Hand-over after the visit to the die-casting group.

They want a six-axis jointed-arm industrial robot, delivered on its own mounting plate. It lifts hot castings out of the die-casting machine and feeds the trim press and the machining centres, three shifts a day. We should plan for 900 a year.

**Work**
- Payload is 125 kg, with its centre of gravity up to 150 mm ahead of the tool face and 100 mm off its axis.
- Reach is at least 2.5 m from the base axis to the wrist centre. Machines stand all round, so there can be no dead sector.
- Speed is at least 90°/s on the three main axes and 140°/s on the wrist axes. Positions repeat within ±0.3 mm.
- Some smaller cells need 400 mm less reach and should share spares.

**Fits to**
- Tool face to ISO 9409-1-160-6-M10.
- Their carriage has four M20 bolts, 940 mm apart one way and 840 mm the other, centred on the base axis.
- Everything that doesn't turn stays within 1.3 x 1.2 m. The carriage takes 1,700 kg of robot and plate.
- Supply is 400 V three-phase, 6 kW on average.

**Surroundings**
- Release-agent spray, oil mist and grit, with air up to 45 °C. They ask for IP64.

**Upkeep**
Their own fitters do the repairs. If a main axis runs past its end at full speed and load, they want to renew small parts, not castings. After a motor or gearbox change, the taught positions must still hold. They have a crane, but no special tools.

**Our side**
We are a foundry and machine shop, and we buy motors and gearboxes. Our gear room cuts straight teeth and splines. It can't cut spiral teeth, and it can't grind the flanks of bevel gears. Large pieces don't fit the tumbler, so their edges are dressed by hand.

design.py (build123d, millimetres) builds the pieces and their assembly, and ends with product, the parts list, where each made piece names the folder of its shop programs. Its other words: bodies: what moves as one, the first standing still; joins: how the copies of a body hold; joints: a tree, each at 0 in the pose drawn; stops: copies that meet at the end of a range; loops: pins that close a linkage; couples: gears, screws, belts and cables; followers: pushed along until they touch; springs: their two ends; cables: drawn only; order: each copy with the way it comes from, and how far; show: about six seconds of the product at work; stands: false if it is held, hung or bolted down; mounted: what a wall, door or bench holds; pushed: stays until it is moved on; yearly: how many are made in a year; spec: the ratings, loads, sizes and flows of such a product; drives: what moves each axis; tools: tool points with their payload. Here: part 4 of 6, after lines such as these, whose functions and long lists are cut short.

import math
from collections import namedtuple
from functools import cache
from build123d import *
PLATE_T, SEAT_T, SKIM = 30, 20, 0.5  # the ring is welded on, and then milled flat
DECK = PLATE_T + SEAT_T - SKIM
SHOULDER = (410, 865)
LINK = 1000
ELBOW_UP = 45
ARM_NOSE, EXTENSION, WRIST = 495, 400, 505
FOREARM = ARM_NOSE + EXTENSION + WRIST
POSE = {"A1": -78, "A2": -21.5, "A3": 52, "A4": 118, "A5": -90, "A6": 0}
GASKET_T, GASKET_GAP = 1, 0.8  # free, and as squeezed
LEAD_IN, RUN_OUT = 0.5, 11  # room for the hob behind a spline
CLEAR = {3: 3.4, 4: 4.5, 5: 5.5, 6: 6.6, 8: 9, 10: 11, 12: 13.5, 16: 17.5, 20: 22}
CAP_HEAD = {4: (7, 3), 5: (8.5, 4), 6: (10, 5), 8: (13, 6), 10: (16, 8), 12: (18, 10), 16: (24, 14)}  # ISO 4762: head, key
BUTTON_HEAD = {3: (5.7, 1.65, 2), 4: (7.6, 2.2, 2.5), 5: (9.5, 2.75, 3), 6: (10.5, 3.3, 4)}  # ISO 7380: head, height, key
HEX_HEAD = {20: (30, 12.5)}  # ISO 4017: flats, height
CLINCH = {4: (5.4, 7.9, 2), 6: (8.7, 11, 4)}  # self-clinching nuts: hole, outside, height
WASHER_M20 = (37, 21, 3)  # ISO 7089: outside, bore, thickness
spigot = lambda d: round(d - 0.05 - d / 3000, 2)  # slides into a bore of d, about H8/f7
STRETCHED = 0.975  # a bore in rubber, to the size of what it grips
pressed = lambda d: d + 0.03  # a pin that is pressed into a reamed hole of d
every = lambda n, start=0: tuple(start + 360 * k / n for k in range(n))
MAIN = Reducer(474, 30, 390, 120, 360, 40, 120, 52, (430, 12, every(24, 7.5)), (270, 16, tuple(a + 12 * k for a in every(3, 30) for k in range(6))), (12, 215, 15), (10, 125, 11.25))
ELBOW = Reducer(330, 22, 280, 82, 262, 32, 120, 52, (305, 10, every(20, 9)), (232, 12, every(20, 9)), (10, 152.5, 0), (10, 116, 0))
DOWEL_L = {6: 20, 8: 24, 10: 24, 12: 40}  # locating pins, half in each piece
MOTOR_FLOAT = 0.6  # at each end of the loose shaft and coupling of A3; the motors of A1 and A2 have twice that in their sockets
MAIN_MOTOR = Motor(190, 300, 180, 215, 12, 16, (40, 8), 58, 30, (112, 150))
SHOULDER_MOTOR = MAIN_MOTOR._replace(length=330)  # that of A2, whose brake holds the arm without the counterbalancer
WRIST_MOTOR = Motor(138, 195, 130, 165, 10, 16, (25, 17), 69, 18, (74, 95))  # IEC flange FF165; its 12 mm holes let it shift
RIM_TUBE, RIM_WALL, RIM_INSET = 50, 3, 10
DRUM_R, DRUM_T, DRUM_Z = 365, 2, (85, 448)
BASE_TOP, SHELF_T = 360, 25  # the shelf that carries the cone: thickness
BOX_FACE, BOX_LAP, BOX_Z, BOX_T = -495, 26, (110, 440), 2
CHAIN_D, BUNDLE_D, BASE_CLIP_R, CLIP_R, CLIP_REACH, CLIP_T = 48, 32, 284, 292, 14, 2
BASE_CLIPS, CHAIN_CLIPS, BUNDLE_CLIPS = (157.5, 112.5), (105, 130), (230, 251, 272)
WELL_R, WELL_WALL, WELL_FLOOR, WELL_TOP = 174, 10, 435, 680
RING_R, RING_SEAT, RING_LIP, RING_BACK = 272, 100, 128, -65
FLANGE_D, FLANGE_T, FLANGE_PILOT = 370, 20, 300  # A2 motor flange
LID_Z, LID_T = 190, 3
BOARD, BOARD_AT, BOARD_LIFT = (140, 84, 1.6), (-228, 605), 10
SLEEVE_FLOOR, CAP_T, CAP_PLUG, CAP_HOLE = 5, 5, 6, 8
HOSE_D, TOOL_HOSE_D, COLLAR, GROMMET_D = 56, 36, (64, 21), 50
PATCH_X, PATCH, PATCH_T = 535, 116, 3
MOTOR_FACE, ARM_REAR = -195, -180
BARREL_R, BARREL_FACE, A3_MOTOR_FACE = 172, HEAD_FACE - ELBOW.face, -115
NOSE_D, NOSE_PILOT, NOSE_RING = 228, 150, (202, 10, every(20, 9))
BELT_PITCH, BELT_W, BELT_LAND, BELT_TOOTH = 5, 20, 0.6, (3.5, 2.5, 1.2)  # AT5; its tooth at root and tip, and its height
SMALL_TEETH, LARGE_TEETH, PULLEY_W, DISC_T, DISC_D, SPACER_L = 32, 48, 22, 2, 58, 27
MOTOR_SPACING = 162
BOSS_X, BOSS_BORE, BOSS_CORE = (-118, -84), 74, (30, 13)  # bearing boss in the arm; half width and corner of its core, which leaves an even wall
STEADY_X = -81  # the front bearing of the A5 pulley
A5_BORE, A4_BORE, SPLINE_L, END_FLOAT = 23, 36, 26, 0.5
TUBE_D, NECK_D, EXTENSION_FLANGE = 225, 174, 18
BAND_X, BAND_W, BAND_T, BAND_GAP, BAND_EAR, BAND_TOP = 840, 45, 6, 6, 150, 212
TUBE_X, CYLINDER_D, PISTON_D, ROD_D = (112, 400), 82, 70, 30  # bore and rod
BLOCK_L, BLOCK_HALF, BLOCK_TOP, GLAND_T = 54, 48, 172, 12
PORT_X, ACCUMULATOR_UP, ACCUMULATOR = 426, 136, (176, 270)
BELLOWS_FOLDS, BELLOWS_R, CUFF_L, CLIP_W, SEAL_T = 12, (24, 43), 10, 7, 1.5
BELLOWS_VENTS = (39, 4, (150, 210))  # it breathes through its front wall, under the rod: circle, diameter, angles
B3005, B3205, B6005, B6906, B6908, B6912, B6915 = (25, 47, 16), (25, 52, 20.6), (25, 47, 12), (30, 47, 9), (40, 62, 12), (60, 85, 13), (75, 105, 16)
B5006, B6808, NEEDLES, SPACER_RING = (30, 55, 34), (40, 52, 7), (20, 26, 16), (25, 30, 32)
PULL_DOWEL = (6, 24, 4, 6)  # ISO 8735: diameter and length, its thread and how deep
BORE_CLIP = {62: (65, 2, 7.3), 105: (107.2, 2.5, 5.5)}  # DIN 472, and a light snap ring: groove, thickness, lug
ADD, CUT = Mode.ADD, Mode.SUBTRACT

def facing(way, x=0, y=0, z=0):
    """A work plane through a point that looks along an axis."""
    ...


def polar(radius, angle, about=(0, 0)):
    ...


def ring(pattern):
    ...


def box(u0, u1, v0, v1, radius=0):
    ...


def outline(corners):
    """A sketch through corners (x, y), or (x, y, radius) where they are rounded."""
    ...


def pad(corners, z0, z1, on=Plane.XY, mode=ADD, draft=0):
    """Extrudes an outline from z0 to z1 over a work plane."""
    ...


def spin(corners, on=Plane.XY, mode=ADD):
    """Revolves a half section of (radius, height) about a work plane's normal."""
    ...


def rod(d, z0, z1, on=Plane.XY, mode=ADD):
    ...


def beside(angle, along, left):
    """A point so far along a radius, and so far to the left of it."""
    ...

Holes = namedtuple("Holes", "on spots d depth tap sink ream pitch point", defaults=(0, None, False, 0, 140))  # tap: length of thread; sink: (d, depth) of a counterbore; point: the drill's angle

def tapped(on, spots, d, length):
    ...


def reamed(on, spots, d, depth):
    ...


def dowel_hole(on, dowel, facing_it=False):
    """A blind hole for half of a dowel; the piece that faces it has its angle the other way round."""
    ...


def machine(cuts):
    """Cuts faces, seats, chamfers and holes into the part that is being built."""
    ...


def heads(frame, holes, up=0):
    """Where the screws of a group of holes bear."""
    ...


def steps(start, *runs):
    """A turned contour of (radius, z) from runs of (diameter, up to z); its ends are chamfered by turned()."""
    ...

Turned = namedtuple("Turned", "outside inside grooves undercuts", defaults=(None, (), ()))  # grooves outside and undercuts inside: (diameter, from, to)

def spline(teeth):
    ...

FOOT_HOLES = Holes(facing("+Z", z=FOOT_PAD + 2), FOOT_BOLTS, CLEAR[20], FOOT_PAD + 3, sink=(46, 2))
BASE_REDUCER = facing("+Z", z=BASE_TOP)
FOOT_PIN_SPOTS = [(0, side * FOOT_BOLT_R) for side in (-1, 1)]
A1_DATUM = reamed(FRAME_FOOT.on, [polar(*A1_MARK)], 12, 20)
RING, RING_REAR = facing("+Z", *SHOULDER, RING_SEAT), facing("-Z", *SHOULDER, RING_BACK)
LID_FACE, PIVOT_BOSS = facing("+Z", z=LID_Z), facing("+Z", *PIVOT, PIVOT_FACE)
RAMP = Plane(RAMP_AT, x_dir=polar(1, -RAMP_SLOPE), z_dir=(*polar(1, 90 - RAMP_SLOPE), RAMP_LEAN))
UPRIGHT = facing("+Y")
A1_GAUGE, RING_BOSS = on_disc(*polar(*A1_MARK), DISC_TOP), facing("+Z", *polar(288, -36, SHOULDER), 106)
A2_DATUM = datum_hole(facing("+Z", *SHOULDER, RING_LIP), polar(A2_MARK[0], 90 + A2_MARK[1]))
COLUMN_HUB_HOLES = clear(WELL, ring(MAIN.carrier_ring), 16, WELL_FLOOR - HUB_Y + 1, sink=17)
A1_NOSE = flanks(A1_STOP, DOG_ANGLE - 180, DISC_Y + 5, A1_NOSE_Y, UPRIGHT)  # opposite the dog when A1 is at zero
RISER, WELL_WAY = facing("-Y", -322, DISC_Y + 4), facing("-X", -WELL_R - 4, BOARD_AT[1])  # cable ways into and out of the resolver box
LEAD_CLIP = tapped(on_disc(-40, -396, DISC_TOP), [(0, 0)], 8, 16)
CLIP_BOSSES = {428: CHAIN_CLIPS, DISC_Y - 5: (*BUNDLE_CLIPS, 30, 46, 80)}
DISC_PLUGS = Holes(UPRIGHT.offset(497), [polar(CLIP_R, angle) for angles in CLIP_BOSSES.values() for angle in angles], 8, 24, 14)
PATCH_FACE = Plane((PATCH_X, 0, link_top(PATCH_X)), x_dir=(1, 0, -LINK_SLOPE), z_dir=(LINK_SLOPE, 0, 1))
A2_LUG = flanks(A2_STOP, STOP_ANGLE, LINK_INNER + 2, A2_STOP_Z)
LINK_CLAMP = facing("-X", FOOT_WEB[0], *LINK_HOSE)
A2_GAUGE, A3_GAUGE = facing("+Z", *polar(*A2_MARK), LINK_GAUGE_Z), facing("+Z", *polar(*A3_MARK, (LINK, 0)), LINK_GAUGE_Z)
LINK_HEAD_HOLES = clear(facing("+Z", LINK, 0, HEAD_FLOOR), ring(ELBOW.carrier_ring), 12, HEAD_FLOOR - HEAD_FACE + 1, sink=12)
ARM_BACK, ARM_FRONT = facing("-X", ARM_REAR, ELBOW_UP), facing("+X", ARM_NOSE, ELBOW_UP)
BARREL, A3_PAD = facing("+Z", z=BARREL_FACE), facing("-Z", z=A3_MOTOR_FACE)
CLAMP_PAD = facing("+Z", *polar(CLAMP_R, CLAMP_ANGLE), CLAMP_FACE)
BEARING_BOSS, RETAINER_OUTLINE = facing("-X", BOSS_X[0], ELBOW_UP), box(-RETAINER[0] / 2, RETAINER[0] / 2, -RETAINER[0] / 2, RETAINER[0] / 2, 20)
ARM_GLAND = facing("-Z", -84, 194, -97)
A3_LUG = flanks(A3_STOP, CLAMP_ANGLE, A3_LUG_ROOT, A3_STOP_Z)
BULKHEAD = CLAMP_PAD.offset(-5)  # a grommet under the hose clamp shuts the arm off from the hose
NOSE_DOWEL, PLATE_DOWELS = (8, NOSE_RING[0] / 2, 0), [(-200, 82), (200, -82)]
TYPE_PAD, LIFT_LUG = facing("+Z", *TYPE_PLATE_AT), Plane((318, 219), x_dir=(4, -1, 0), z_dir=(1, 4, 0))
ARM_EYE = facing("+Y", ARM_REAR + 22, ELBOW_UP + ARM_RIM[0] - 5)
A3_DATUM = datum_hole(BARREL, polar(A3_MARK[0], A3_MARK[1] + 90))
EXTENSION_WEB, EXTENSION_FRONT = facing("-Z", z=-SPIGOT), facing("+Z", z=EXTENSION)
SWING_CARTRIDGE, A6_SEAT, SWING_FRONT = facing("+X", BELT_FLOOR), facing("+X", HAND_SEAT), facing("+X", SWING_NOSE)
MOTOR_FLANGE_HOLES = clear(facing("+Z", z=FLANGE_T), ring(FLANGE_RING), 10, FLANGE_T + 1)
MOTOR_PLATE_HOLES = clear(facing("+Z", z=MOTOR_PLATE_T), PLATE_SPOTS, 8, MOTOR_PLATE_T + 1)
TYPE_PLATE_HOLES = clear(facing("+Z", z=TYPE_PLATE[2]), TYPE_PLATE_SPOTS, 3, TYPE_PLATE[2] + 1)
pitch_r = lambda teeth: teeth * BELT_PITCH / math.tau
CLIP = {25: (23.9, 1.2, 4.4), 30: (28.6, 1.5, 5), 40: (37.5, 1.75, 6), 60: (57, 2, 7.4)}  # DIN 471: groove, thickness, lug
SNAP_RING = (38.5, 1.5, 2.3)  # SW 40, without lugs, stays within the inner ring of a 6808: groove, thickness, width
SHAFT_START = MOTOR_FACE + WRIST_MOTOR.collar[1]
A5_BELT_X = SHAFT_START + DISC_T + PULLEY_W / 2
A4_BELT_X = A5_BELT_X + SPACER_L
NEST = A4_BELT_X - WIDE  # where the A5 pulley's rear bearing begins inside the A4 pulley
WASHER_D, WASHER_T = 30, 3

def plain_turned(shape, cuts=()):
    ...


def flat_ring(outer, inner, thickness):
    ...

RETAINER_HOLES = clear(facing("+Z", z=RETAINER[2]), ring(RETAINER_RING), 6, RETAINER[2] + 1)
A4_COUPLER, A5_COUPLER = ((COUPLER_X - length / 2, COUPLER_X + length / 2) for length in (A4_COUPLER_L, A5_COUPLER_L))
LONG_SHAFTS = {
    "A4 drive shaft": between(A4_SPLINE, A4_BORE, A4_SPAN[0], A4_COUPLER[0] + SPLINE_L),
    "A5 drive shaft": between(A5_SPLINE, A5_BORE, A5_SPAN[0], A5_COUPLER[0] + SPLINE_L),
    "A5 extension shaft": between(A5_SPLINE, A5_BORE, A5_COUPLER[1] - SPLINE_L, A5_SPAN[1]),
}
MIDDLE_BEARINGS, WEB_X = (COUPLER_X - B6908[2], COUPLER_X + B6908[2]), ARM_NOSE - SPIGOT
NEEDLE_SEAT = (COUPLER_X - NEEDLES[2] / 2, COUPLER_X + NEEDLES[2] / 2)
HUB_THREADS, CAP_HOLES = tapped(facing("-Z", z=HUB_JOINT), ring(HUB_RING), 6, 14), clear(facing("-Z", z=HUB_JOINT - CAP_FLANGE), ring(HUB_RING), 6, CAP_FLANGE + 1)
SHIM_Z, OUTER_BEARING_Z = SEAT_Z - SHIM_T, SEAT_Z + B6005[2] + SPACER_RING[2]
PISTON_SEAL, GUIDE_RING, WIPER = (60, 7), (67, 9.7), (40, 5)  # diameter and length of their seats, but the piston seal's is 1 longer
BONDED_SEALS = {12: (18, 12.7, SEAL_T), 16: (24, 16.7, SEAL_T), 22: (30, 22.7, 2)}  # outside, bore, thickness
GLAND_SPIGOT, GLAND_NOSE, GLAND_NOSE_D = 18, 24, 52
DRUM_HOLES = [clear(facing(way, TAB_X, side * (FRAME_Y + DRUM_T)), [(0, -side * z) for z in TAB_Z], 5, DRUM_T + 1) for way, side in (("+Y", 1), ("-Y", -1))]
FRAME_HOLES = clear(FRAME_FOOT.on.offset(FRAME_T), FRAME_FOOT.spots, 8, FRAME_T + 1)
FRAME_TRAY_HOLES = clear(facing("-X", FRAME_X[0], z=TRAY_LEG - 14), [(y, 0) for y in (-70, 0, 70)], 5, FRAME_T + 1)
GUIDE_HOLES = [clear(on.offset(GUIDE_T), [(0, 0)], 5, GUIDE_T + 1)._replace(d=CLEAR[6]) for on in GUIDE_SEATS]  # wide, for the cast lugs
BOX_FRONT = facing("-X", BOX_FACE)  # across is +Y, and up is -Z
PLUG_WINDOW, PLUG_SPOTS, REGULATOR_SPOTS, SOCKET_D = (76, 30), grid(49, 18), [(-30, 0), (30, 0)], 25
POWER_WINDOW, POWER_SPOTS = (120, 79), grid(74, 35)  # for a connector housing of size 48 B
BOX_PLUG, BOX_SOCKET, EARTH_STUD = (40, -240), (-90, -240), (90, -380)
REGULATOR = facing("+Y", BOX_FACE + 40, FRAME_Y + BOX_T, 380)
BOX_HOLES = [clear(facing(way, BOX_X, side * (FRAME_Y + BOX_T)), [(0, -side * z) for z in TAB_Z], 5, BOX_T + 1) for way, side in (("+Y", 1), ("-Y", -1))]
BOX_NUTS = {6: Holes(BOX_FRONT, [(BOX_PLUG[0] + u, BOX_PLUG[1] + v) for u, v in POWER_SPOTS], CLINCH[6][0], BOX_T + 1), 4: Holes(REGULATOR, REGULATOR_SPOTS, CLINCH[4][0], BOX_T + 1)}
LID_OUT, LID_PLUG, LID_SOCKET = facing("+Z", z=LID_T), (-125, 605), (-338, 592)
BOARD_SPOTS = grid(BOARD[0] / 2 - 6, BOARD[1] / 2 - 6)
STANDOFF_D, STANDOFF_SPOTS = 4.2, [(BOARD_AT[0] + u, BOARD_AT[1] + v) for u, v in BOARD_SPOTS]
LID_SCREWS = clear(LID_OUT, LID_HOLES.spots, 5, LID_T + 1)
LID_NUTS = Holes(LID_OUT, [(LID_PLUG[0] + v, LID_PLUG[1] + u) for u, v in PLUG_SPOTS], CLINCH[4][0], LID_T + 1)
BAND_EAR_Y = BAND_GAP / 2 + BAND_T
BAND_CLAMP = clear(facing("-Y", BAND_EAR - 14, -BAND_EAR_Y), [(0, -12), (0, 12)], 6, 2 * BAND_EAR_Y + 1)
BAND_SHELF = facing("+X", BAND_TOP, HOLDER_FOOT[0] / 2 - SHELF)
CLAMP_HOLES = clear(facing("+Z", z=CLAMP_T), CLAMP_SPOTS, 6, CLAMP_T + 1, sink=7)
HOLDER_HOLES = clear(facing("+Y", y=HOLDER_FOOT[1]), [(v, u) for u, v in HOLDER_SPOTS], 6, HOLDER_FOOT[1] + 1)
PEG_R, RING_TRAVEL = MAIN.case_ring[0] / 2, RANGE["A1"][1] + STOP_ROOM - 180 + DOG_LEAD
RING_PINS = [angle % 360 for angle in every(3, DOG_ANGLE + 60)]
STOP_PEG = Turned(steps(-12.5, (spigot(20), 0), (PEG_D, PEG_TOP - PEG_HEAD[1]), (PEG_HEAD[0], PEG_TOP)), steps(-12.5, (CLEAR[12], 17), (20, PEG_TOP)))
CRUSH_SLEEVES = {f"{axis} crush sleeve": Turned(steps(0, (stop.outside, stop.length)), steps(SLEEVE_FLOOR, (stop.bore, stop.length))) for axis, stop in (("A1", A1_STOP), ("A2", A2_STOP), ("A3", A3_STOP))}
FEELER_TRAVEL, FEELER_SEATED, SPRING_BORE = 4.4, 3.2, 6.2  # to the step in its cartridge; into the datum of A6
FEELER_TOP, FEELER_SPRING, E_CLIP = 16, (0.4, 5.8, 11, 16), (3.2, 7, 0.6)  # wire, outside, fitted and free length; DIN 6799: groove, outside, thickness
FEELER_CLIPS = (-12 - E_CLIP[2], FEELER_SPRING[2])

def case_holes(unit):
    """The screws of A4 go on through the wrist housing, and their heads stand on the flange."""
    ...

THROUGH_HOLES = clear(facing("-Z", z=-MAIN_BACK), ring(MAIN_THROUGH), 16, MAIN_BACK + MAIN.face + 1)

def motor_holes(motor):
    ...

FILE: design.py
def rotor_section(motor, gap):
    """Shaft, magnet drum, brake disc and resolver, or the room that they turn in."""
    r, (d, length), z = motor.collar[0] / 2 + gap / 10, motor.rotor, -motor.flange - 18
    points = [(0, motor.collar[1]), (r, motor.collar[1])]
    for radius, span in ((d / 2, length), (0.42 * d, 0.07 * motor.length), (0.28 * d, 0.07 * motor.length)):
        points += [(r, z + gap), (radius + gap, z + gap), (radius + gap, z - span - gap), (r, z - span - gap)]
        z -= span + 0.05 * motor.length
    return points + [(r, z - gap), (0, z - gap)]


def motor_plugs(motor):
    """Where the power and the resolver lead plug in."""
    if motor != WRIST_MOTOR:
        return [facing("-Z", x, -66, -motor.length) for x in (-26, 26)]
    return [facing("+Y", x, motor.square / 2, 44 - motor.length) for x in (-20, 20)]


@cache
def make_motor_case(motor):
    half, notch = motor.square / 2, motor.circle / 2 / math.sqrt(2) - CAP_HEAD[motor.screw][0] / 2 - 3.5
    with BuildPart() as case:
        pad(box(-half, half, -half, half, round(motor.square / 11)), -motor.flange, 0)
        quarter = [(half, notch, 4), (notch, notch, 7), (notch, half, 4)]
        pad([(*polar(math.hypot(x, y), math.degrees(math.atan2(y, x)) + turn), r) for turn in every(4) for x, y, r in quarter], -motor.length, -motor.flange)
        spin([(0, 3.5), (motor.pilot / 2 - 0.6, 3.5), (spigot(motor.pilot) / 2, 2.9), (spigot(motor.pilot) / 2, 0), (0, 0)])
        spin([(0, -motor.length), (0.5 * half, -motor.length), (0.46 * half, -motor.length - 6, 3), (0, -motor.length - 6)])
        for z in (-motor.flange - 1.2, -0.76 * motor.length):  # seams of the end shields
            extrude(Plane.XY.offset(z) * (outline(box(-half - 1, half + 1, -half - 1, half + 1)) - outline(box(0.8 - half, half - 0.8, 0.8 - half, half - 0.8))), amount=1.2, dir=(0, 0, 1), mode=CUT)
        for on in motor_plugs(motor):
            rod(27, 0, 30, on)
        spin(rotor_section(motor, 0.5), mode=CUT)
        machine([motor_holes(motor)])
    return case.part


WRIST_SHAFT_THREAD = tapped(facing("+Z", z=WRIST_MOTOR.shaft), [(0, 0)], 6, 15)


@cache
def make_motor_rotor(motor):
    with BuildPart() as rotor:
        spin(rotor_section(motor, 0))
        pad(spline(motor.spline), motor.collar[1], motor.shaft)
        machine([WRIST_SHAFT_THREAD] if motor == WRIST_MOTOR else [])
    return rotor.part


def race(size, play):
    """The line between the rings of a sealed ball bearing."""
    bore, outside, width = size
    r, ball = bore / 2 + 0.16 * (outside - bore) + play, 0.2 * (outside - bore)
    return [(r, 0), (r, 0.2 * width - play), (r + ball, 0.4 * width - play), (r + ball, 0.6 * width + play), (r, 0.8 * width + play), (r, width)]


@cache
def make_inner_ring(size):
    r, width = size[0] / 2, size[2]
    with BuildPart() as inner:
        spin([(r + LEAD_IN, 0), *race(size, 0), (r + LEAD_IN, width), (r, width - LEAD_IN), (r, LEAD_IN)])
    return inner.part


@cache
def make_outer_ring(size):
    """With its seals, which stand back from its faces."""
    r, width, land, line = size[1] / 2, size[2], size[0] / 2 + 0.37 * (size[1] - size[0]), race(size, 0.03)
    with BuildPart() as outer:
        spin([(r - LEAD_IN, 0), (land, 0), (land, 0.6), (line[0][0], 0.6), *line[1:-1], (line[0][0], width - 0.6), (land, width - 0.6), (land, width), (r - LEAD_IN, width), (r, width - LEAD_IN), (r, LEAD_IN)])
    return outer.part


@cache
def make_shaft_seal(size):
    """Its lip looks along +Z, towards the oil."""
    r, rim, width = size[0] / 2, size[1] / 2 + 0.1, size[2]
    with BuildPart() as seal:
        spin([(r + 0.5, 0), (rim, 0), (rim, width), (rim - 1.8, width), (rim - 1.8, 1.8), (r + 2.4, 1.8), (r + 2.4, width - 1), (r + 0.8, width - 1), (r - 0.3, width - 2.5)])
    return seal.part


@cache
def make_bore_circlip(d):
    outer, thickness, lug = BORE_CLIP[d][0] / 2, *BORE_CLIP[d][1:]
    with BuildPart() as clip:
        with BuildSketch():
            Circle(outer)
            with Locations((0, -0.14 * lug)):
                Circle(outer - 0.6 * lug, mode=CUT)
            Rectangle(4 * lug, outer, align=(Align.CENTER, Align.MAX))
            Circle(outer, mode=Mode.INTERSECT)
            Circle(outer - lug, mode=CUT)
            Rectangle(2 * lug, outer + 1, align=(Align.CENTER, Align.MAX), mode=CUT)
        extrude(amount=thickness)
    return clip.part


@cache
def make_e_clip():
    with BuildPart() as clip:
        with BuildSketch():
            Circle(E_CLIP[1] / 2)
            Circle(E_CLIP[0] / 2, mode=CUT)
            Rectangle(E_CLIP[1], 2.8, align=(Align.MIN, Align.CENTER), mode=CUT)
        extrude(amount=E_CLIP[2])
    return clip.part


@cache
def make_dowel(d, length):
    with BuildPart() as pin:
        spin([(0, 0), (0.4 * d, 0), (d / 2, 0.1 * d), (d / 2, length - 0.1 * d), (0.4 * d, length), (0, length)])
    return pin.part


PULL_THREAD = tapped(facing("+Z", z=PULL_DOWEL[1]), [(0, 0)], *PULL_DOWEL[2:])


def make_pull_dowel():
    d, length = PULL_DOWEL[0] + 0.012, PULL_DOWEL[1]  # m6
    with BuildPart() as pin:
        spin([(0, 0), (0.4 * d, 0), (d / 2, 0.2 * d), (d / 2, length - 0.3), (d / 2 - 0.3, length), (0, length)])
        machine([PULL_THREAD])
    return pin.part


def make_diamond_pin(d, length, shank, collar=0):
    """Its head bears only along X. The collar of the foot's pin lies in the seat ring."""
    with BuildPart() as pin:
        add(make_dowel(d, length))
        rod(pressed(d), 0.1 * d, shank)
        if collar:
            rod(d + 1, shank, shank + collar)
        for side in (-1, 1):
            pad([(0, side * d * 0.3), (0.8 * d, side * d * 0.02), (0.8 * d, side * d), (-0.8 * d, side * d), (-0.8 * d, side * d * 0.02)], shank + collar, length, mode=CUT)
    return pin.part


@cache
def make_p_clip(d):
    """Its screw stands at the origin, and its loop lies out along +X."""
    reach = d / 2 + CLIP_REACH
    with BuildPart() as clip:
        spin(box(d / 2, d / 2 + CLIP_T, -10, 10), facing("+Y", reach, 0, d / 2 + CLIP_T))
        pad([(-10, -10, 4), (reach - 2, -10), (reach - 2, 10), (-10, 10, 4)], 0, CLIP_T)
        rod(8.4, 0, CLIP_T, mode=CUT)
    return clip.part


@cache
def make_bush(bore, outside, length):
    with BuildPart() as bush:
        spin([(bore / 2 + 0.03, 0), (outside / 2 - 0.4, 0), (outside / 2, 1), (outside / 2, length - 1), (outside / 2 - 0.4, length), (bore / 2 + 0.03, length)])
    return bush.part


@cache
def make_circlip(d):
    inner, thickness, lug = CLIP[d][0] / 2, *CLIP[d][1:]
    with BuildPart() as clip:
        with BuildSketch():
            with Locations((0, 0.14 * lug)):
                Circle(inner + 0.55 * lug)
            Rectangle(3 * lug, inner + lug, align=(Align.CENTER, Align.MAX))
            Circle(inner + lug, mode=Mode.INTERSECT)
            Circle(inner, mode=CUT)
            Rectangle(lug, inner + 2 * lug, align=(Align.CENTER, Align.MAX), mode=CUT)
        extrude(amount=thickness)
    return clip.part


def make_snap_ring():
    inner, thickness, width = SNAP_RING[0] / 2, *SNAP_RING[1:]
    with BuildPart() as clip:
        with BuildSketch():
            Circle(inner + width)
            Circle(inner, mode=CUT)
            Rectangle(2 * width, inner + 2 * width, align=(Align.CENTER, Align.MAX), mode=CUT)
        extrude(amount=thickness)
    return clip.part


def belt_path(teeth, centres):
    r1, r2 = (pitch_r(n) for n in teeth)
    lean = math.asin((r1 - r2) / centres)
    return r1, r2, lean, centres * math.cos(lean)


@cache
def make_belt(teeth, centres, shift=0):
    """A toothed belt round pulleys at the origin and on +X; one of its teeth lies shift along it from the first pulley's top."""
    r1, r2, lean, run = belt_path(teeth, centres)
    length = 2 * run + r1 * (math.pi + 2 * lean) + r2 * (math.pi - 2 * lean)

    def along(s, height):
        s, top = s % length, 90 - math.degrees(lean)
        if s < run:
            return polar(s, top - 90, polar(r1 + height, top))
        if (s := s - run) < r2 * (math.pi - 2 * lean):
            return polar(r2 + height, top - math.degrees(s / r2), (centres, 0))
        if (s := s - r2 * (math.pi - 2 * lean)) < run:
            return polar(-s, 90 - top, polar(r2 + height, -top, (centres, 0)))
        return polar(r1 + height, -top - math.degrees((s - run) / r1))

    land = 0.02 - BELT_LAND
    root, tip, height = BELT_TOOTH
    tooth = [(-root / 2, land), (-tip / 2, land - height), (tip / 2, land - height), (root / 2, land)]
    inside = [along(shift + k * BELT_PITCH + u, h) for k in range(round(length / BELT_PITCH)) for u, h in tooth]
    (x1, y1), (x2, y2) = along(0, 0.9), along(run, 0.9)
    with BuildPart() as belt:
        with BuildLine() as back:
            Line((x1, y1), (x2, y2))
            ThreePointArc((x2, y2), (centres + r2 + 0.9, 0), (x2, -y2))
            Line((x2, -y2), (x1, -y1))
            ThreePointArc((x1, -y1), (-r1 - 0.9, 0), (x1, y1))
        extrude(Pos(0, 0, -BELT_W / 2) * Face(back.wire(), [Wire.make_polygon(inside)]), amount=BELT_W, dir=(0, 0, 1))
    return belt.part


def hexagon(flats):
    return [polar(flats / math.sqrt(3), angle) for angle in every(6)]


def shank(d, length):
    return [(0, -length), (d / 2 - 0.6, -length), (d / 2, 0.6 - length), (d / 2, 0)]


@cache
def make_cap_screw(d, length):
    head, key = CAP_HEAD[d]
    with BuildPart() as screw:
        spin([*shank(d, length), (head / 2, 0), (head / 2, 0.9 * d), (0.44 * head, d), (0, d)])
        pad(hexagon(key), 0.45 * d, d, mode=CUT)
    return screw.part


@cache
def make_button_screw(d, length):
    head, height, key = BUTTON_HEAD[d]
    with BuildPart() as screw:
        spin([*shank(d, length), (head / 2, 0), (head / 2, 0.15 * height), (0.42 * head, 0.55 * height), (0.26 * head, height), (0, height)])
        pad(hexagon(key), 0.35 * height, height, mode=CUT)
    return screw.part


@cache
def make_hex_bolt(d, length):
    with BuildPart() as bolt:
        spin([*shank(d, length), (0, 0)])
        pad(hexagon(HEX_HEAD[d][0]), 0, HEX_HEAD[d][1])
    return bolt.part


@cache
def make_flange_bolt(length):
    with BuildPart() as bolt:
        spin([*shank(10, length), (11.15, 0), (11.15, 1.5), (7.5, 3), (0, 3)])
        pad(hexagon(15), 2, 9.2)
    return bolt.part


@cache
def make_set_screw(d, length):
    with BuildPart() as screw:
        spin([*shank(d, length), (0, 0)])
        pad(hexagon(d / 2), -0.39 * length, 0, mode=CUT)
    return screw.part


@cache
def make_nut(d, flats, height):
    with BuildPart() as nut:
        pad(hexagon(flats), 0, height)
        rod(d, 0, height, mode=CUT)
    return nut.part


@cache
def make_locking_nut():
    with BuildPart() as nut:
        add(make_nut(6, 10, 5.2))
        spin([(3, 5.2), (4.7, 5.2), (4, 7), (3, 7)])
    return nut.part


@cache
def make_washer(outer, inner, thickness):
    return flat_ring(outer, inner, thickness)


@cache
def make_clinch_nut(d):
    hole, outside, height = CLINCH[d]
    with BuildPart() as nut:
        spin([(d / 2, -0.9), (hole / 2, -0.9), (hole / 2, 0), (outside / 2, 0), (outside / 2, height), (d / 2, height)])
    return nut.part


@cache
def make_bonded_seal(d):
    outside, bore, thickness = BONDED_SEALS[d]
    with BuildPart() as seal:
        spin([(bore / 2, 0), (outside / 2, 0), (outside / 2, thickness), (bore / 2, thickness), (d / 2 + 0.05, thickness / 2)])
    return seal.part


def make_filling_valve():
    with BuildPart() as valve:
        spin([*shank(12, 12), (10, 0), (10, 22, 2), (0, 22)])
        pad(hexagon(19), 0, 7)
    return valve.part


@cache
def make_screw_plug(d):
    with BuildPart() as plug:
        spin([*shank(d, 12), (BONDED_SEALS[d][0] / 2, 0), (BONDED_SEALS[d][0] / 2, 3), (0, 3)])
        pad(hexagon(d / 2), -3, 3, mode=CUT)
    return plug.part


@cache
def make_spacer_ring():
    bore, outside, length = SPACER_RING
    return plain_turned(Turned(steps(0, (outside, length)), steps(0, (bore, length))))


# The leads in each grommet, as (diameter, place)
GROMMETS = {
    "Riser": [(d, polar(11, angle)) for d, angle in zip((14, 14, 10), every(3, 180))],
    "Well": [(d, polar(11, angle)) for d, angle in zip((14, 14, 6, 6), (90, 270, 0, 180))],
    "Arm": [lead for power, angle in zip((14, 10, 10, 10), every(4)) for lead in ((power, polar(11, angle)), (6, polar(17, angle + 45)))],
}
GROMMETS["Bulkhead"] = [*GROMMETS["Arm"], (6, (0, 0))]  # with the purge tube


def make_grommet(name):
    r = GROMMET_D / 2
    with BuildPart() as grommet:
        spin([(0, -12), (r - 1, -12), (r + 0.8, -9), (r + 0.8, 0), (r + 4, 0), (r + 4, 4, 2), (0, 4)])
        for d, spot in GROMMETS[name]:
            rod(d, -12, 4, facing("+Z", *spot), CUT)
    return grommet.part


@cache
def make_hose_collar():
    with BuildPart() as collar:
        spin(box(HOSE_D / 2, COLLAR[0] / 2 + 0.6, 0, COLLAR[1], 1))
    return collar.part


def make_breather():
    with BuildPart() as breather:
        spin([*shank(12, 10), (0, 0)])
        pad(hexagon(24), 0, 8)
        rod(5, -10, 8, mode=CUT)
    return breather.part


@cache
def make_standoff():
    with BuildPart() as standoff:
        rod(STANDOFF_D, 0, BOARD_LIFT)
        rod(3, 0, BOARD_LIFT, mode=CUT)
    return standoff.part


@cache
def make_o_ring(size):
    with BuildPart() as seal:
        Torus(sum(size) / 2, size[1] / 2)
    return seal.part


def make_rod_seal():
    with BuildPart() as seal:
        spin([(ROD_D / 2 + 0.3, 0), (19.9, 0), (20.4, 7), (18.6, 7), (17.5, 3.5), (16.4, 7), (ROD_D / 2 - 0.4, 7)])
    return seal.part


def make_piston_seal():
    r, rim, width = PISTON_SEAL[0] / 2, PISTON_D / 2, PISTON_SEAL[1]
    with BuildPart() as seal:
        spin([(r, 0), (rim - 0.3, 0), (rim + 0.4, width), (rim - 1.4, width), (r + 2.5, width / 2), (r + 1.4, width), (r - 0.3, width)])
    return seal.part


@cache
def make_guide_ring():
    with BuildPart() as band:
        spin(box(GUIDE_RING[0] / 2, PISTON_D / 2 - 0.03, 0.1, GUIDE_RING[1] - 0.1))
        pad(box(0, PISTON_D, -1, 1), 0, GUIDE_RING[1], mode=CUT)
    return band.part


def make_wiper():
    r, (d, width) = ROD_D / 2, WIPER
    with BuildPart() as wiper:
        spin([(r + 1, 0), (d / 2, 0), (d / 2, width), (r + 2, width), (r + 0.6, width + 3), (r - 0.3, width + 3)])
    return wiper.part


def make_bellows(length):
    """From the gland's flange to the rod eye's neck, with a cuff and its ear clip at each end."""
    rear, front, wall, first = STRETCHED * GLAND_NOSE_D / 2, STRETCHED * ROD_D / 2, 2.1, GLAND_NOSE - GLAND_T + 4
    step = (length - CUFF_L - wall - first) / (2 * BELLOWS_FOLDS)
    wave = [(BELLOWS_R[k % 2], first + step * k) for k in range(1, 2 * BELLOWS_FOLDS)]
    with BuildPart() as bellows:
        spin([(rear, 0), (rear, first), *[(r - 7 if r == BELLOWS_R[1] else r - wall, z) for r, z in wave], (BELLOWS_R[0] - wall, length - CUFF_L - wall), (front, length - CUFF_L - wall),
              (front, length), (front + wall, length), (front + wall, length - CUFF_L), (BELLOWS_R[0] + 3, length - CUFF_L), (BELLOWS_R[0] + 3, length - CUFF_L - wall),
              *[(r if r == BELLOWS_R[1] else r + 5, z) for r, z in wave[::-1]], (rear + 5, first), (rear + wall, first - wall), (rear + wall, 0)])
        for spot in ring(BELLOWS_VENTS):
            rod(BELLOWS_VENTS[1], -wall, 0, facing("+Z", *spot, length - CUFF_L), CUT)
        for r, z in ((rear + wall, 2), (front + wall, length - CUFF_L + 1.5)):
            spin(box(r - 0.2, r + 0.6, z, z + CLIP_W))
            pad(box(r, r + 4, -4, 4, 1), z, z + CLIP_W)  # the clip's ear
            pad(box(r + 0.8, r + 3.3, -3.3, 3.3, 0.4), z, z + CLIP_W, mode=CUT)
    return bellows.part


def make_accumulator():
    r, length = ACCUMULATOR[0] / 2, ACCUMULATOR[1]
    with BuildPart() as vessel:
        spin([*shank(22, 16), (22, 0), (22, 16), (r, 22, 60), (r, length + 6, 74), (12, length + 10), (12, length + 18), (0, length + 18)])
        spin([(r - 1, length / 2 + 8), (r + 2, length / 2 + 14, 6), (r - 1, length / 2 + 20)])  # the weld between its halves
        spin([(0, -17), (6, -17), (6, 24), (r - 8, 30, 54), (r - 8, length - 2, 68), (0, length + 2)], mode=CUT)
    return vessel.part


def make_pressure_gauge():
    with BuildPart() as gauge:
        spin([*shank(12, 11), (10, 0), (10, 10), (34, 10, 3), (34, 38, 2), (31, 38), (31, 35), (3, 35), (3, 37), (0, 37)])
        pad([beside(120, u, v) for u, v in ((-8, -1.5), (24, -0.4), (24, 0.4), (-8, 1.5))], 35, 36.5)  # needle
        for k in range(17):
            pad([beside(270 * k / 16 - 45, u, v) for u, v, _ in box(25 + 2 * (k % 2), 30, -0.4, 0.4)], 34.7, 35, mode=CUT)
    return gauge.part


PLUG_HOLES = Holes(facing("+Z", z=5), PLUG_SPOTS, CLEAR[4], 6)


@cache
def make_hooded_plug():
    with BuildPart() as plug:
        pad(box(-55, 55, -24, 24, 5), 0, 5)
        pad(box(-42, 42, -21, 21, 5), 5, 28)
        pad(box(-40, 40, -19, 19, 8), 28, 66, draft=4)
        pad(box(-36, 36, -13, 13, 3), -12, 0)
        rod(26, 30, 60, facing("+X", z=46))
        machine([PLUG_HOLES])
    return plug.part


POWER_HOLES = Holes(facing("+Z", z=5), POWER_SPOTS, CLEAR[6], 6)


def make_power_plug():
    with BuildPart() as plug:
        pad(box(-82.5, 82.5, -45, 45, 6), 0, 5)
        pad(box(-66, 66, -44, 44, 8), 5, 41)
        pad(box(-65, 65, -43, 43, 12), 41, 137, draft=3)
        pad(box(-58, 58, -37.5, 37.5, 3), -12, 0)
        rod(56, 50, 92, facing("+X", z=95))
        machine([POWER_HOLES])
    return plug.part


@cache
def make_round_socket():
    with BuildPart() as socket:
        spin([*shank(SOCKET_D, 14), (16, 0), (16, 5), (12, 5), (12, 14), (14, 14), (14, 32), (9, 42), (0, 42)])
    return socket.part


REGULATOR_HOLES = Holes(facing("+Z", z=5), REGULATOR_SPOTS, CLEAR[4], 6)


def make_purge_regulator():
    with BuildPart() as regulator:
        pad(box(-36, 36, -20, 20, 4), 0, 5)
        pad(box(-24, 24, -24, 24, 5), 5, 62)
        spin([(0, -96), (14, -96, 6), (19, -24), (19, 24), (15, 24), (15, 60, 4), (0, 60)], facing("-Y", z=40))
        machine([REGULATOR_HOLES])
    return regulator.part


# ================================================================ where each copy sits, and how it gets there
PLACES, BODIES, JOINS, ORDER = {}, {"base": []}, [], []
FEELERS, STOPS, SPRINGS = [], [], []
UP, DOWN, OVER = (0, 0, 1), (0, 0, -1), Rot(180, 0, 0)
# Screws that sit in turning shafts, close a hole, or are too short to stay tight by their stretch
LOCKED = {"Button screw M3x6", "Button screw M4x10", "Button screw M5x8", "Button screw M5x12", "Button screw M6x16", "Button screw M6x20", "Set screw M8x10", "Cap screw M6x16", "Cap screw M6x20", "Cap screw M6x100", "Cap screw M8x16", "Cap screw M8x20", "Cap screw M10x20"}


def point(frame, *at):
    return [round(v, 3) for v in (frame * Pos(*at)).position]


def way(frame, *vector):
    return [round(v, 6) for v in (frame * Pos(*vector)).position - frame.position]


def place(name, body, *spots):
    """Sets copies of a piece on a body, and gives their names."""
    name += ", thread lock" * (name in LOCKED)
    known = PLACES.setdefault(name, [])
    copies = [f"{name}-{len(known) + k + 1}" for k in range(len(spots))]
    known += spots
    BODIES.setdefault(body, []).extend(copies)
    return copies


def put(copies, frame, travel, side=UP):
    ORDER.append({"put": copies, "from": way(frame, *side), "travel": travel})


def put_along(copies, frame, *moves):
    ORDER.append({"put": copies, "path": [way(frame, *move) for move in moves]})


def fit(name, body, at, travel, side=UP, join=None):
    """One copy that comes from a side of its own frame; join is (copy, kind)."""
    copy = place(name, body, at)
    put(copy, at, travel, side)
    if join:
        JOINS.append([*copy, *join])
    return copy[0]


def screws(body, frame, holes, d, length, kind="Cap screw", up=0, travel=0):
    spots = heads(frame, holes, up)
    put(place(f"{kind} M{d}x{length}", body, *spots), spots[0], travel or length + 2 * d)


def bench(name, first):
    """The steps from the first on are done aside; gives what then goes in as one."""
    ORDER[first:] = [{"group": name, "steps": ORDER[first:]}]
    return ["@" + name]


def buffers(axis, body, frame, planes, name="Stop buffer"):
    """Screws a sleeve to each side of a stop lug, and gives the rubber caps that are pressed into them."""
    caps, sleeve = [], f"{axis} crush sleeve"
    for on in planes:
        at, length = frame * on.location, CRUSH_SLEEVES[sleeve].outside[-1][1]
        seat = fit(sleeve, body, at, 30)
        fit("Button screw M6x16", body, at * Pos(0, 0, SLEEVE_FLOOR), length + 20)
        caps.append(fit(name, body, at * Pos(0, 0, length), 20, join=(seat, "press")))
    return caps


def dowels(body, frame, holes, host, travel=30):
    """Presses pins to half their length into the holes. The last only clocks the joint: it is relieved toward the spigot, or the first pin."""
    length, (u, v) = DOWEL_L[holes.d], holes.spots[-1]
    *first, last = heads(frame, holes, -length / 2)
    for kind, at in [*(("Dowel", at) for at in first), ("Diamond pin", last * Rot(0, 0, math.degrees(math.atan2(v, u)) - 90))]:
        fit(f"{kind} {holes.d}x{length}", body, at, travel, join=(host, "press"))


def p_clip(d, body, at, travel=60):
    fit(f"P-clip {d}", body, at, travel)
    fit("Cap screw M8x16", body, at * Pos(0, 0, CLIP_T), travel)


def sealed_port(name, d, at):
    """A fitting of the counterbalancer on its bonded seal; gives the fitting's name, in a list."""
    fit(f"Bonded seal M{d}", "cylinder", at, 10)
    return place(name, "cylinder", at * Pos(0, 0, BONDED_SEALS[d][2]))


def clinch_nuts(d, body, frame, holes, thickness, sheet, way_out):
    spots = [at * OVER for at in heads(frame, holes, -thickness)]
    nuts = place(f"Clinch nut M{d}", body, *spots)
    ORDER.append({"put": nuts, "path": [way(spots[0], 0, 0, 10), way(frame, *way_out)]})
    JOINS.extend([nut, sheet, "press"] for nut in nuts)


def hose_clamp(body, at, travel=42):
    first = len(ORDER)
    clamp = fit("Hose clamp", body, at, 10)
    fit("Hose collar", body, at, 30, DOWN, (clamp, "press"))
    put(bench(f"{body} hose clamp", first), at, travel)
    screws(body, at, CLAMP_HOLES, 6, 30, travel=travel)


def on_gasket(name, body, at):
    """Lays a gasket on a face, and gives where its cover sits."""
    fit(name, body, at * Pos(0, 0, (GASKET_GAP - GASKET_T) / 2), 40)
    return at * Pos(0, 0, GASKET_GAP)


def bearing(size, at, travel, side, shaft, housing):
    """shaft and housing are (body, copy); a ring is pressed where the copy is given."""
    rings = []
    for part, (body, seat) in (("inner", shaft), ("outer", housing)):
        rings += place(f"Bearing {BEARINGS[size]} {part} ring", body, at)
        if seat:
            JOINS.append([rings[-1], seat, "press"])
    put(rings, at, travel, side)


def circlip(d, body, at, travel=40):
    fit(f"Circlip {d}", body, at, travel)


def shaft_seal(size, body, at, travel, side, seat):
    """at lies on the seal's back and looks away from the oil."""
    fit("Shaft seal {}x{}x{}".format(*size), body, at * OVER, travel, [-v for v in side], (seat, "press"))


def shim(d, body, at, travel, z=SHIM_Z):
    fit(f"Shim {d}", body, at * Pos(0, 0, z), travel)


def zeroing_cartridge(axis, body, frame, on, host, travel=40, datum=None):
    """The feeler slides down to the step in its cartridge, or into a datum that stands under it."""
    at, first, slide = frame * on.location, len(ORDER), f"{axis} feeler"
    feeler = fit("Zeroing feeler", slide, at, 10)
    upper = fit("E-clip 3.2", slide, at * Pos(0, 0, FEELER_CLIPS[1]), 10, (-1, 0, 0))
    spring = fit("Feeler spring", body, at, 40, DOWN)
    cartridge = fit("Zeroing cartridge", body, at, 45, DOWN, (host, "press"))
    lower = fit("E-clip 3.2", slide, at * Pos(0, 0, FEELER_CLIPS[0]), 15, (-1, 0, 0))
    put(bench(f"{axis} zeroing cartridge", first), at, travel)
    end, meet = (FEELER_SEATED, [feeler, datum]) if datum else (FEELER_TRAVEL, [upper, cartridge])
    FEELERS.append({"name": slide, "type": "slide", "on": body, "moves": slide, "at": point(at, 0, 0, 0), "axis": way(at, *DOWN), "range": [0, end]})
    STOPS.extend([{"joint": slide, "at": 0, "between": [lower, cartridge]}, {"joint": slide, "at": end, "between": meet}])
    SPRINGS.append({"copy": spring, "from": [body, point(at, 0, 0, 0)], "to": [slide, point(at, 0, 0, FEELER_CLIPS[1])]})


def datum_stud(name, body, frame, hole, host, travel=30):
    fit(name, body, heads(frame, hole)[0], travel, join=(host, "press"))


def servo(motor, case_body, rotor_body, at, turn=0, case_turn=0):
    size = {MAIN_MOTOR: "Main", SHOULDER_MOTOR: "Shoulder"}.get(motor, "Wrist")
    return place(f"{size} motor", case_body, at * Rot(0, 0, case_turn)) + place(f"{size} motor rotor", rotor_body, at * Rot(0, 0, turn))


def pulley_stack(body, at, travel=60, flange="Pulley flange", pulley="Small pulley"):
    """A flange and a pulley on a splined shaft; gives the pulley, and the place of the outer flange."""
    fit(flange, body, at, travel)
    return fit(pulley, body, at * Pos(0, 0, DISC_T), travel), at * Pos(0, 0, DISC_T + PULLEY_W)


def end_screw(body, at, screw="Button screw M6x16", travel=30):
    fit("End washer", body, at, 20)
    fit(screw, body, at * Pos(0, 0, WASHER_T), travel)


def belt_phase(teeth, centres, first):
    """The belt's shift, and the turn of the second pulley, that mesh with a first pulley turned so far."""
    r1, r2, lean, run = belt_path(teeth, centres)
    top = 90 - math.degrees(lean)
    shift = math.radians((top - first) % (360 / teeth[0])) * r1
    return shift, top - math.degrees((shift - run) / r2)


BEARINGS = {B3005: 3005, B3205: 3205, B5006: 5006, B6005: 6005, B6808: 6808, B6906: 6906, B6908: 6908, B6912: 6912, B6915: 6915}
CARRIAGE = Rot(0, 0, -POSE["A1"])
BASE = Pos(0, 0, DECK) * CARRIAGE
COLUMN = Pos(0, 0, DECK) * Rot(90, 0, 0)
UPPER = COLUMN * Pos(*SHOULDER) * Rot(0, 0, 90 - POSE["A2"])
ARM = UPPER * Pos(LINK, 0) * Rot(0, 0, -90 - POSE["A3"])
FORK = ARM * Pos(FOREARM, ELBOW_UP) * Rot(POSE["A4"], 0, 0)
SWING = FORK * Rot(0, 0, POSE["A5"])
FLANGE = SWING * A6_SEAT.location * Rot(0, 0, POSE["A6"])
on_arm = lambda x, up=0, turn=0: ARM * facing("+X", x, ELBOW_UP + up).location * Rot(0, 0, turn)

# ---------------------------------------------------------------- carriage plate and base
ORDER.append({"put": place("Carriage plate", "base", CARRIAGE)})
fit("Plate rim", "base", CARRIAGE * Pos(0, 0, PLATE_T + RIM_TUBE / 2), 60, join=("Carriage plate-1", "weld"))
fit("Seat ring", "base", CARRIAGE * Pos(0, 0, PLATE_T), 80, join=("Carriage plate-1", "weld"))
for name, spot in zip(("Dowel 16x70", "Relieved dowel"), FOOT_PIN_SPOTS):
    fit(name, "base", CARRIAGE * Pos(*spot), 90, join=("Carriage plate-1", "press"))
fit("Base frame", "base", BASE, 100)
put(place("Washer M20", "base", *heads(BASE, FOOT_HOLES)), BASE, 400)
screws("base", BASE, FOOT_HOLES, 20, 100, "Hex bolt", up=WASHER_M20[2], travel=440)
datum_stud("A1 datum post", "base", BASE, A1_DATUM, "Base frame-1", 320)
for angle in BASE_CLIPS:
    p_clip(CHAIN_D, "base", BASE * Rot(0, 0, angle) * Pos(BASE_CLIP_R, 0, DRUM_Z[0]), 320)
dowels("base", BASE, dowel_hole(BASE_REDUCER, MAIN.case_dowel), "Base frame-1")
A1_SEAT, A1_MOTOR = COLUMN * facing("+Y", y=BASE_TOP).location, COLUMN * facing("-Y", y=WELL_FLOOR).location
put(place("Main reducer case", "base", BASE * BASE_REDUCER.location) + place("Main reducer carrier", "column", A1_SEAT) + place("A1 reducer input", "A1 rotor", A1_SEAT), BASE, 140)
pins = [polar(PEG_R, angle) for angle in RING_PINS]
screws("base", BASE * BASE_REDUCER.location, case_holes(MAIN)._replace(spots=[spot for spot in ring(MAIN.case_ring) if min(math.dist(spot, pin) for pin in pins) > 1]), 12, 40)
dowels("column", A1_SEAT, dowel_hole(facing("+Z", z=MAIN.face), MAIN.carrier_dowel), "Main reducer carrier-1")
TRAILING = BASE * BASE_REDUCER.location * Pos(0, 0, MAIN.flange)
fit("Stop ring", "stop ring", TRAILING, 60)
for spot in pins:
    fit("Stop peg", "base", TRAILING * Pos(*spot), 60)
    fit("Cap screw M12x70", "base", TRAILING * Pos(*spot, STOP_PEG.inside[1][1]), 100)
fit("Connector frame", "base", BASE, 400)
screws("base", BASE, FRAME_HOLES, 8, 16, travel=400)
fit("Chain tray", "base", BASE, 100)
screws("base", BASE, FRAME_TRAY_HOLES, 5, 12, "Button screw")
fit("Drum cover", "base", BASE, 400)  # open at the frame, so that it springs off sideways for service

for holes in DRUM_HOLES:
    screws("base", BASE, holes, 5, 8, "Button screw")

start = len(ORDER)
fit("Connector box", "base", BASE, 10)
for d, holes in BOX_NUTS.items():
    clinch_nuts(d, "base", BASE, holes, BOX_T, "Connector box-1", (120, 0, 0))
for name, at in (("Power plug", BOX_PLUG), ("Round socket", BOX_SOCKET)):
    fit(name, "base", BASE * BOX_FRONT.location * Pos(*at), 30)
screws("base", BASE * BOX_FRONT.location * Pos(*BOX_PLUG), POWER_HOLES, 6, 16, "Button screw", travel=160)
fit("Lock nut M25", "base", BASE * BOX_FRONT.location * Pos(*BOX_SOCKET, -BOX_T) * OVER, 120)
fit("Button screw M5x16", "base", BASE * BOX_FRONT.location * Pos(*EARTH_STUD, -BOX_T) * OVER, 120)
fit("Nut M5", "base", BASE * BOX_FRONT.location * Pos(*EARTH_STUD), 30)
fit("Purge regulator", "base", BASE * REGULATOR.location, 20)
screws("base", BASE * REGULATOR.location, REGULATOR_HOLES, 4, 10, "Button screw", travel=80)
put(bench("connector box", start), BASE, 60, (-1, 0, 0))
for holes in BOX_HOLES:
    screws("base", BASE, holes, 5, 8, "Button screw")

# ---------------------------------------------------------------- column and A1 drive
start = len(ORDER)
fit("Rotating column", "column", COLUMN, 10)
A1_BUFFERS = buffers("A1", "column", COLUMN, A1_NOSE)
fit("Chain guide", "column", COLUMN * UPRIGHT.location, 110, DOWN)
for holes in GUIDE_HOLES:
    screws("column", COLUMN * UPRIGHT.location, holes, 5, 12, "Button screw", travel=140)
for (y, angles), d, count in zip(CLIP_BOSSES.items(), (CHAIN_D, BUNDLE_D), map(len, (CHAIN_CLIPS, BUNDLE_CLIPS))):
    for angle in angles[:count]:
        p_clip(d, "column", Pos(0, 0, DECK) * Rot(0, 0, angle) * Pos(CLIP_R, 0, y) * OVER, 90)
for at in heads(COLUMN, DISC_PLUGS, -0.5):
    fit("Set screw M8x10", "column", at, 30)
fit("Riser grommet", "column", COLUMN * RISER.location, 30, join=("Rotating column-1", "press"))
put_along(place("Well grommet", "column", COLUMN * WELL_WAY.location), COLUMN, (-24, 0, 0), (0, 0, 260))
JOINS.append(["Well grommet-1", "Rotating column-1", "press"])
put(bench("column", start), COLUMN, 120, (0, 1, 0))
screws("column", COLUMN, COLUMN_HUB_HOLES, 16, 45, travel=780)
put(servo(MAIN_MOTOR, "column", "A1 rotor", A1_MOTOR), A1_MOTOR, 400, DOWN)
screws("column", A1_MOTOR, motor_holes(MAIN_MOTOR), 12, 35, travel=380)
zeroing_cartridge("A1", "column", COLUMN, A1_GAUGE, "Rotating column-1")
datum_stud("A2 datum post", "column", COLUMN, A2_DATUM, "Rotating column-1")
p_clip(28, "column", COLUMN * LEAD_CLIP.on.location * Rot(0, 0, 90))
hose_clamp("column", COLUMN * RAMP.location)

LID_FRAME = at = on_gasket("Lid gasket", "column", COLUMN * LID_FACE.location)
start = len(ORDER)
fit("Resolver box lid", "column", at, 10)
clinch_nuts(4, "column", at, LID_NUTS, LID_T, "Resolver box lid-1", (0, 0, -10))
standoffs = place("Standoff", "column", *[at * Pos(*spot, LID_T) * OVER for spot in STANDOFF_SPOTS])
put(standoffs, at, 20)
JOINS += [[copy, "Resolver box lid-1", "press"] for copy in standoffs]
BOARD_FRAME = at * Pos(*BOARD_AT, LID_T - BOARD_LIFT) * OVER
fit("Resolver board", "column", BOARD_FRAME, 30)
screws("column", BOARD_FRAME, Holes(facing("+Z", z=BOARD[2]), BOARD_SPOTS, 3.2, BOARD[2]), 3, 6, "Button screw")
LID_PLUG_FRAME = at * Pos(*LID_PLUG, LID_T) * Rot(0, 0, 90)
fit("Hooded plug", "column", LID_PLUG_FRAME, 30)
screws("column", LID_PLUG_FRAME, PLUG_HOLES, 4, 10, "Button screw", travel=80)
fit("Round socket", "column", at * Pos(*LID_SOCKET, LID_T), 30)
fit("Lock nut M25", "column", at * Pos(*LID_SOCKET) * OVER, 30)
put(bench("resolver box lid", start), at, 60)
screws("column", at, LID_SCREWS, 5, 12, "Button screw")

# ---------------------------------------------------------------- A2 drive and link arm
A2_SEAT, A2_MOTOR = COLUMN * RING.location, COLUMN * Pos(*SHOULDER, RING_BACK - FLANGE_T)
dowels("column", COLUMN, dowel_hole(RING, MAIN.case_dowel), "Rotating column-1", 60)
put(place("Main reducer case", "column", A2_SEAT) + place("Main reducer carrier", "link", UPPER * Pos(0, 0, RING_SEAT)) + place("A2 reducer input", "A2 rotor", A2_SEAT), A2_SEAT, 300)
screws("column", A2_SEAT, case_holes(MAIN), 12, 40)
dowels("link", UPPER * Pos(0, 0, RING_SEAT), dowel_hole(facing("+Z", z=MAIN.face), MAIN.carrier_dowel), "Main reducer carrier-2")
start = len(ORDER)
fit("Link arm", "link", UPPER, 10)
fit("Link patch", "link", UPPER * PATCH_FACE.location * Pos(0, 0, -PATCH_T), 20, join=("Link arm-1", "glue"))
buffers("A2", "link", UPPER, A2_LUG)
hose_clamp("link", UPPER * LINK_CLAMP.location, 200)
for axis, on in (("A2", A2_GAUGE), ("A3", A3_GAUGE)):
    zeroing_cartridge(axis, "link", UPPER, on, "Link arm-1", 220)
put(bench("link arm", start), UPPER, 220)
screws("link", UPPER * Pos(0, 0, RING_SEAT), THROUGH_HOLES, 16, 180, travel=260)
fit("Motor flange", "column", COLUMN * RING_REAR.location, 60)
screws("column", COLUMN * RING_REAR.location, MOTOR_FLANGE_HOLES, 10, 35)
put(servo(SHOULDER_MOTOR, "column", "A2 rotor", A2_MOTOR), A2_MOTOR, 100, DOWN)
screws("column", A2_MOTOR, motor_holes(SHOULDER_MOTOR), 12, 35, travel=370)

# ---------------------------------------------------------------- the three wrist motors on their plate
# Each pulley stands alone on the anvil to take its bearings. That of A5 is then pressed into that of A4 by three pins on its bearing's outer ring.
# Both are pressed into the arm by their retainer. The belts go on, and are changed, through the opening of A6's motor.
arm_start = len(ORDER)
fit("Arm housing", "arm", ARM, 10)
start, SHAFTS, at = len(ORDER), on_arm(0, 0, POSE["A4"]), ARM * BEARING_BOSS.location
fit("A4 shaft pulley", "A4 shaft", SHAFTS, 10)
for k in range(2):
    bearing(B6912, SHAFTS * Pos(0, 0, BOSS_X[0] + k * B6912[2]), 90, UP, ("A4 shaft", "A4 shaft pulley-1"), ("arm", "Arm housing-1"))
circlip(60, "A4 shaft", SHAFTS * Pos(0, 0, BOSS_X[0] + 2 * B6912[2]), 60)
inner = len(ORDER)
fit("A5 shaft pulley", "A5 shaft", SHAFTS, 10)
bearing(B6908, SHAFTS * Pos(0, 0, NEST), 100, UP, ("A5 shaft", "A5 shaft pulley-1"), ("A4 shaft", "A4 shaft pulley-1"))
circlip(40, "A5 shaft", SHAFTS * Pos(0, 0, NEST + B6908[2]), 80)
fit("Snap ring 40", "A5 shaft", SHAFTS * Pos(0, 0, STEADY_X - SNAP_RING[1]), 40)
bearing(B6808, SHAFTS * Pos(0, 0, STEADY_X), 30, UP, ("A5 shaft", "A5 shaft pulley-1"), ("A4 shaft", None))
put(bench("A5 shaft pulley", inner), SHAFTS, 100, DOWN)
fit("Bearing retainer", "arm", at, 70)
put(bench("pulley stack", start), at, 160)
screws("arm", at, RETAINER_HOLES, 6, 16, "Button screw", travel=100)
dowels("arm", ARM, reamed(ARM_BACK, PLATE_DOWELS, 8, 0), "Arm housing-1")
fit("Motor plate", "arm", ARM * ARM_BACK.location, 40)
screws("arm", ARM * ARM_BACK.location, MOTOR_PLATE_HOLES, 8, 30)
REAR_TEETH = (LARGE_TEETH, SMALL_TEETH)
REAR_SHIFT, REAR_TURN = belt_phase(REAR_TEETH, MOTOR_SPACING, POSE["A4"])
WRIST_MOTORS = {"A4": (-MOTOR_SPACING, "A4 rotor", REAR_TURN + 180), "A5": (MOTOR_SPACING, "A5 rotor", REAR_TURN), "A6": (0, "A6 shaft", POSE["A4"])}
MOTOR_PULLEYS = {}
for axis, (up, body, turn) in WRIST_MOTORS.items():
    start, shaft = len(ORDER), on_arm(SHAFT_START, up, turn)
    put(servo(WRIST_MOTOR, "arm", body, on_arm(MOTOR_FACE, up), turn, 180), shaft, 10)
    if axis == "A6":
        fit("A6 coupling", body, shaft, 70)
    else:
        inner = SPACER_L * (axis == "A4")  # the spacer lies before or behind the pulley
        if inner:
            fit("Pulley spacer", body, shaft, 60)
        MOTOR_PULLEYS[axis], at = pulley_stack(body, shaft * Pos(0, 0, inner))
        fit("Pulley flange", body, at, 40)
        if not inner:
            fit("Pulley spacer", body, at * Pos(0, 0, DISC_T), 40)
        end_screw(body, at * Pos(0, 0, DISC_T + SPACER_L - inner))
    put(bench(f"{axis} motor", start), shaft, 130, DOWN)
    if axis != "A6":
        ORDER.append({"put": place(f"{axis} motor belt", "arm", on_arm(A4_BELT_X, 0, 180) if axis == "A4" else on_arm(A5_BELT_X)), "in_place": "threaded"})
    screws("arm", on_arm(MOTOR_FACE, up), motor_holes(WRIST_MOTOR), 10, 30, travel=230)

# ---------------------------------------------------------------- A3 drive
A3_SEAT, A3_MOTOR = ARM * BARREL.location, ARM * Pos(0, 0, A3_MOTOR_FACE)
dowels("arm", ARM, dowel_hole(BARREL, ELBOW.case_dowel), "Arm housing-1", 50)
datum_stud("A3 datum post", "arm", ARM, A3_DATUM, "Arm housing-1", 50)
put(place("Elbow reducer case", "arm", A3_SEAT) + place("Elbow reducer carrier", "link", UPPER * Pos(LINK, 0, BARREL_FACE)) + place("A3 reducer input", "A3 rotor", A3_SEAT), ARM, 100)
screws("arm", A3_SEAT, case_holes(ELBOW), 10, 30)
dowels("link", UPPER * Pos(LINK, 0, BARREL_FACE), dowel_hole(facing("+Z", z=ELBOW.face), ELBOW.carrier_dowel), "Elbow reducer carrier-1")
fit("A3 drive shaft", "A3 rotor", ARM, 230, DOWN)
fit("A3 coupling", "A3 rotor", A3_MOTOR * Pos(0, 0, MAIN_MOTOR.collar[1] + MOTOR_FLOAT), 100, DOWN)
put(servo(MAIN_MOTOR, "arm", "A3 rotor", A3_MOTOR), ARM, 80, DOWN)
screws("arm", A3_MOTOR, motor_holes(MAIN_MOTOR), 12, 35, travel=340)
buffers("A3", "arm", ARM, A3_LUG, "Small stop buffer")
fit("Type plate", "arm", ARM * TYPE_PAD.location, 80)
screws("arm", ARM * TYPE_PAD.location, TYPE_PLATE_HOLES, 3, 6, "Button screw", travel=80)
fit("Bulkhead grommet", "arm", ARM * BULKHEAD.location, 60, join=("Arm housing-1", "press"))
fit("Arm grommet", "arm", ARM * ARM_GLAND.location, 30, join=("Arm housing-1", "press"))
hose_clamp("arm", ARM * CLAMP_PAD.location)
REAR_HOLDER = ARM * ARM_EYE.location * Rot(0, 0, 90) * Rot(90, 0, 0)
fit("Hose holder", "arm", REAR_HOLDER, 30, (0, 1, 0))
screws("arm", REAR_HOLDER, HOLDER_HOLES, 6, 20, travel=80)
put(bench("arm", arm_start), ARM, 340, DOWN)
put(place("Cap screw M12x40, painted over", "link", *heads(UPPER, LINK_HEAD_HOLES)), UPPER, 220)

# ---------------------------------------------------------------- extension, long shafts and A4 reducer
long_shaft = lambda name, start=None, travel=680: fit(name, name[:2] + " shaft", SHAFTS * Pos(0, 0, LONG_SHAFTS[name].start if start is None else start), travel)
long_shaft("A5 drive shaft")
long_shaft("A4 drive shaft")
dowels("arm", ARM, dowel_hole(ARM_FRONT, NOSE_DOWEL), "Arm housing-1")
extension_start, at = len(ORDER), on_arm(ARM_NOSE)
fit("Arm extension", "arm", at, 10)
start = len(ORDER)
fit("A4 coupler hub", "A4 shaft", SHAFTS, 10)
fit("Bearing retainer", "arm", at * EXTENSION_WEB.location, 60, DOWN)
for k in range(2):
    bearing(B6912, SHAFTS * Pos(0, 0, WEB_X + k * B6912[2]), 60, UP, ("A4 shaft", "A4 coupler hub-1"), ("arm", "Arm extension-1"))
circlip(60, "A4 shaft", SHAFTS * Pos(0, 0, WEB_X + 2 * B6912[2]))
put(bench("A4 coupler", start), at, 60, DOWN)
screws("arm", at * EXTENSION_WEB.location, RETAINER_HOLES, 6, 16, "Button screw", travel=60)
start = len(ORDER)
fit("A5 coupler", "A5 shaft", SHAFTS, 10)
fit("Needle bearing", "A5 shaft", SHAFTS * Pos(0, 0, NEEDLE_SEAT[0]), 60, join=("A5 coupler-1", "press"))
for k in (1, 0):
    bearing(B6908, SHAFTS * Pos(0, 0, MIDDLE_BEARINGS[0] + k * B6908[2]), 60, DOWN, ("A5 shaft", "A5 coupler-1"), ("A4 shaft", "A4 coupler hub-1"))
circlip(40, "A5 shaft", SHAFTS * Pos(0, 0, MIDDLE_BEARINGS[0]) * OVER)
put(bench("A5 coupler", start), at, 70, DOWN)
fit("A4 coupler cap", "A4 shaft", SHAFTS, 50, DOWN)
screws("A4 shaft", SHAFTS, CAP_HOLES, 6, 20, travel=80)
put(bench("extension", extension_start), at, 120)
for angle in NOSE_RING[2]:
    bolt = at * Rot(0, 0, angle) * Pos(NOSE_RING[0] / 2, 0, EXTENSION_FLANGE)
    put_along(place("Flange bolt", "arm", bolt), bolt, (0, 0, 41), (40, 0, 0))
BAND = on_arm(BAND_X)
fit("Hose band", "arm", BAND, 100, join=("Arm extension-1", "clamp"))
screws("arm", BAND, BAND_CLAMP, 6, 25)
put(place("Locking nut M6", "arm", *[at * Pos(0, 0, -2 * BAND_EAR_Y) * OVER for at in heads(BAND, BAND_CLAMP)]), BAND, 20, (0, 1, 0))
FRONT_HOLDER = BAND * BAND_SHELF.location * Rot(90, 0, 0)
fit("Hose holder", "arm", FRONT_HOLDER, 30, (0, 1, 0))
screws("arm", FRONT_HOLDER, HOLDER_HOLES, 6, 16, travel=80)
for name in ("A6 drive shaft", "A6 extension shaft"):
    fit(name, "A6 shaft", SHAFTS, 1050)
long_shaft("A5 extension shaft", travel=760)
long_shaft("A4 drive shaft", A4_COUPLER[1] - SPLINE_L + END_FLOAT, 760)
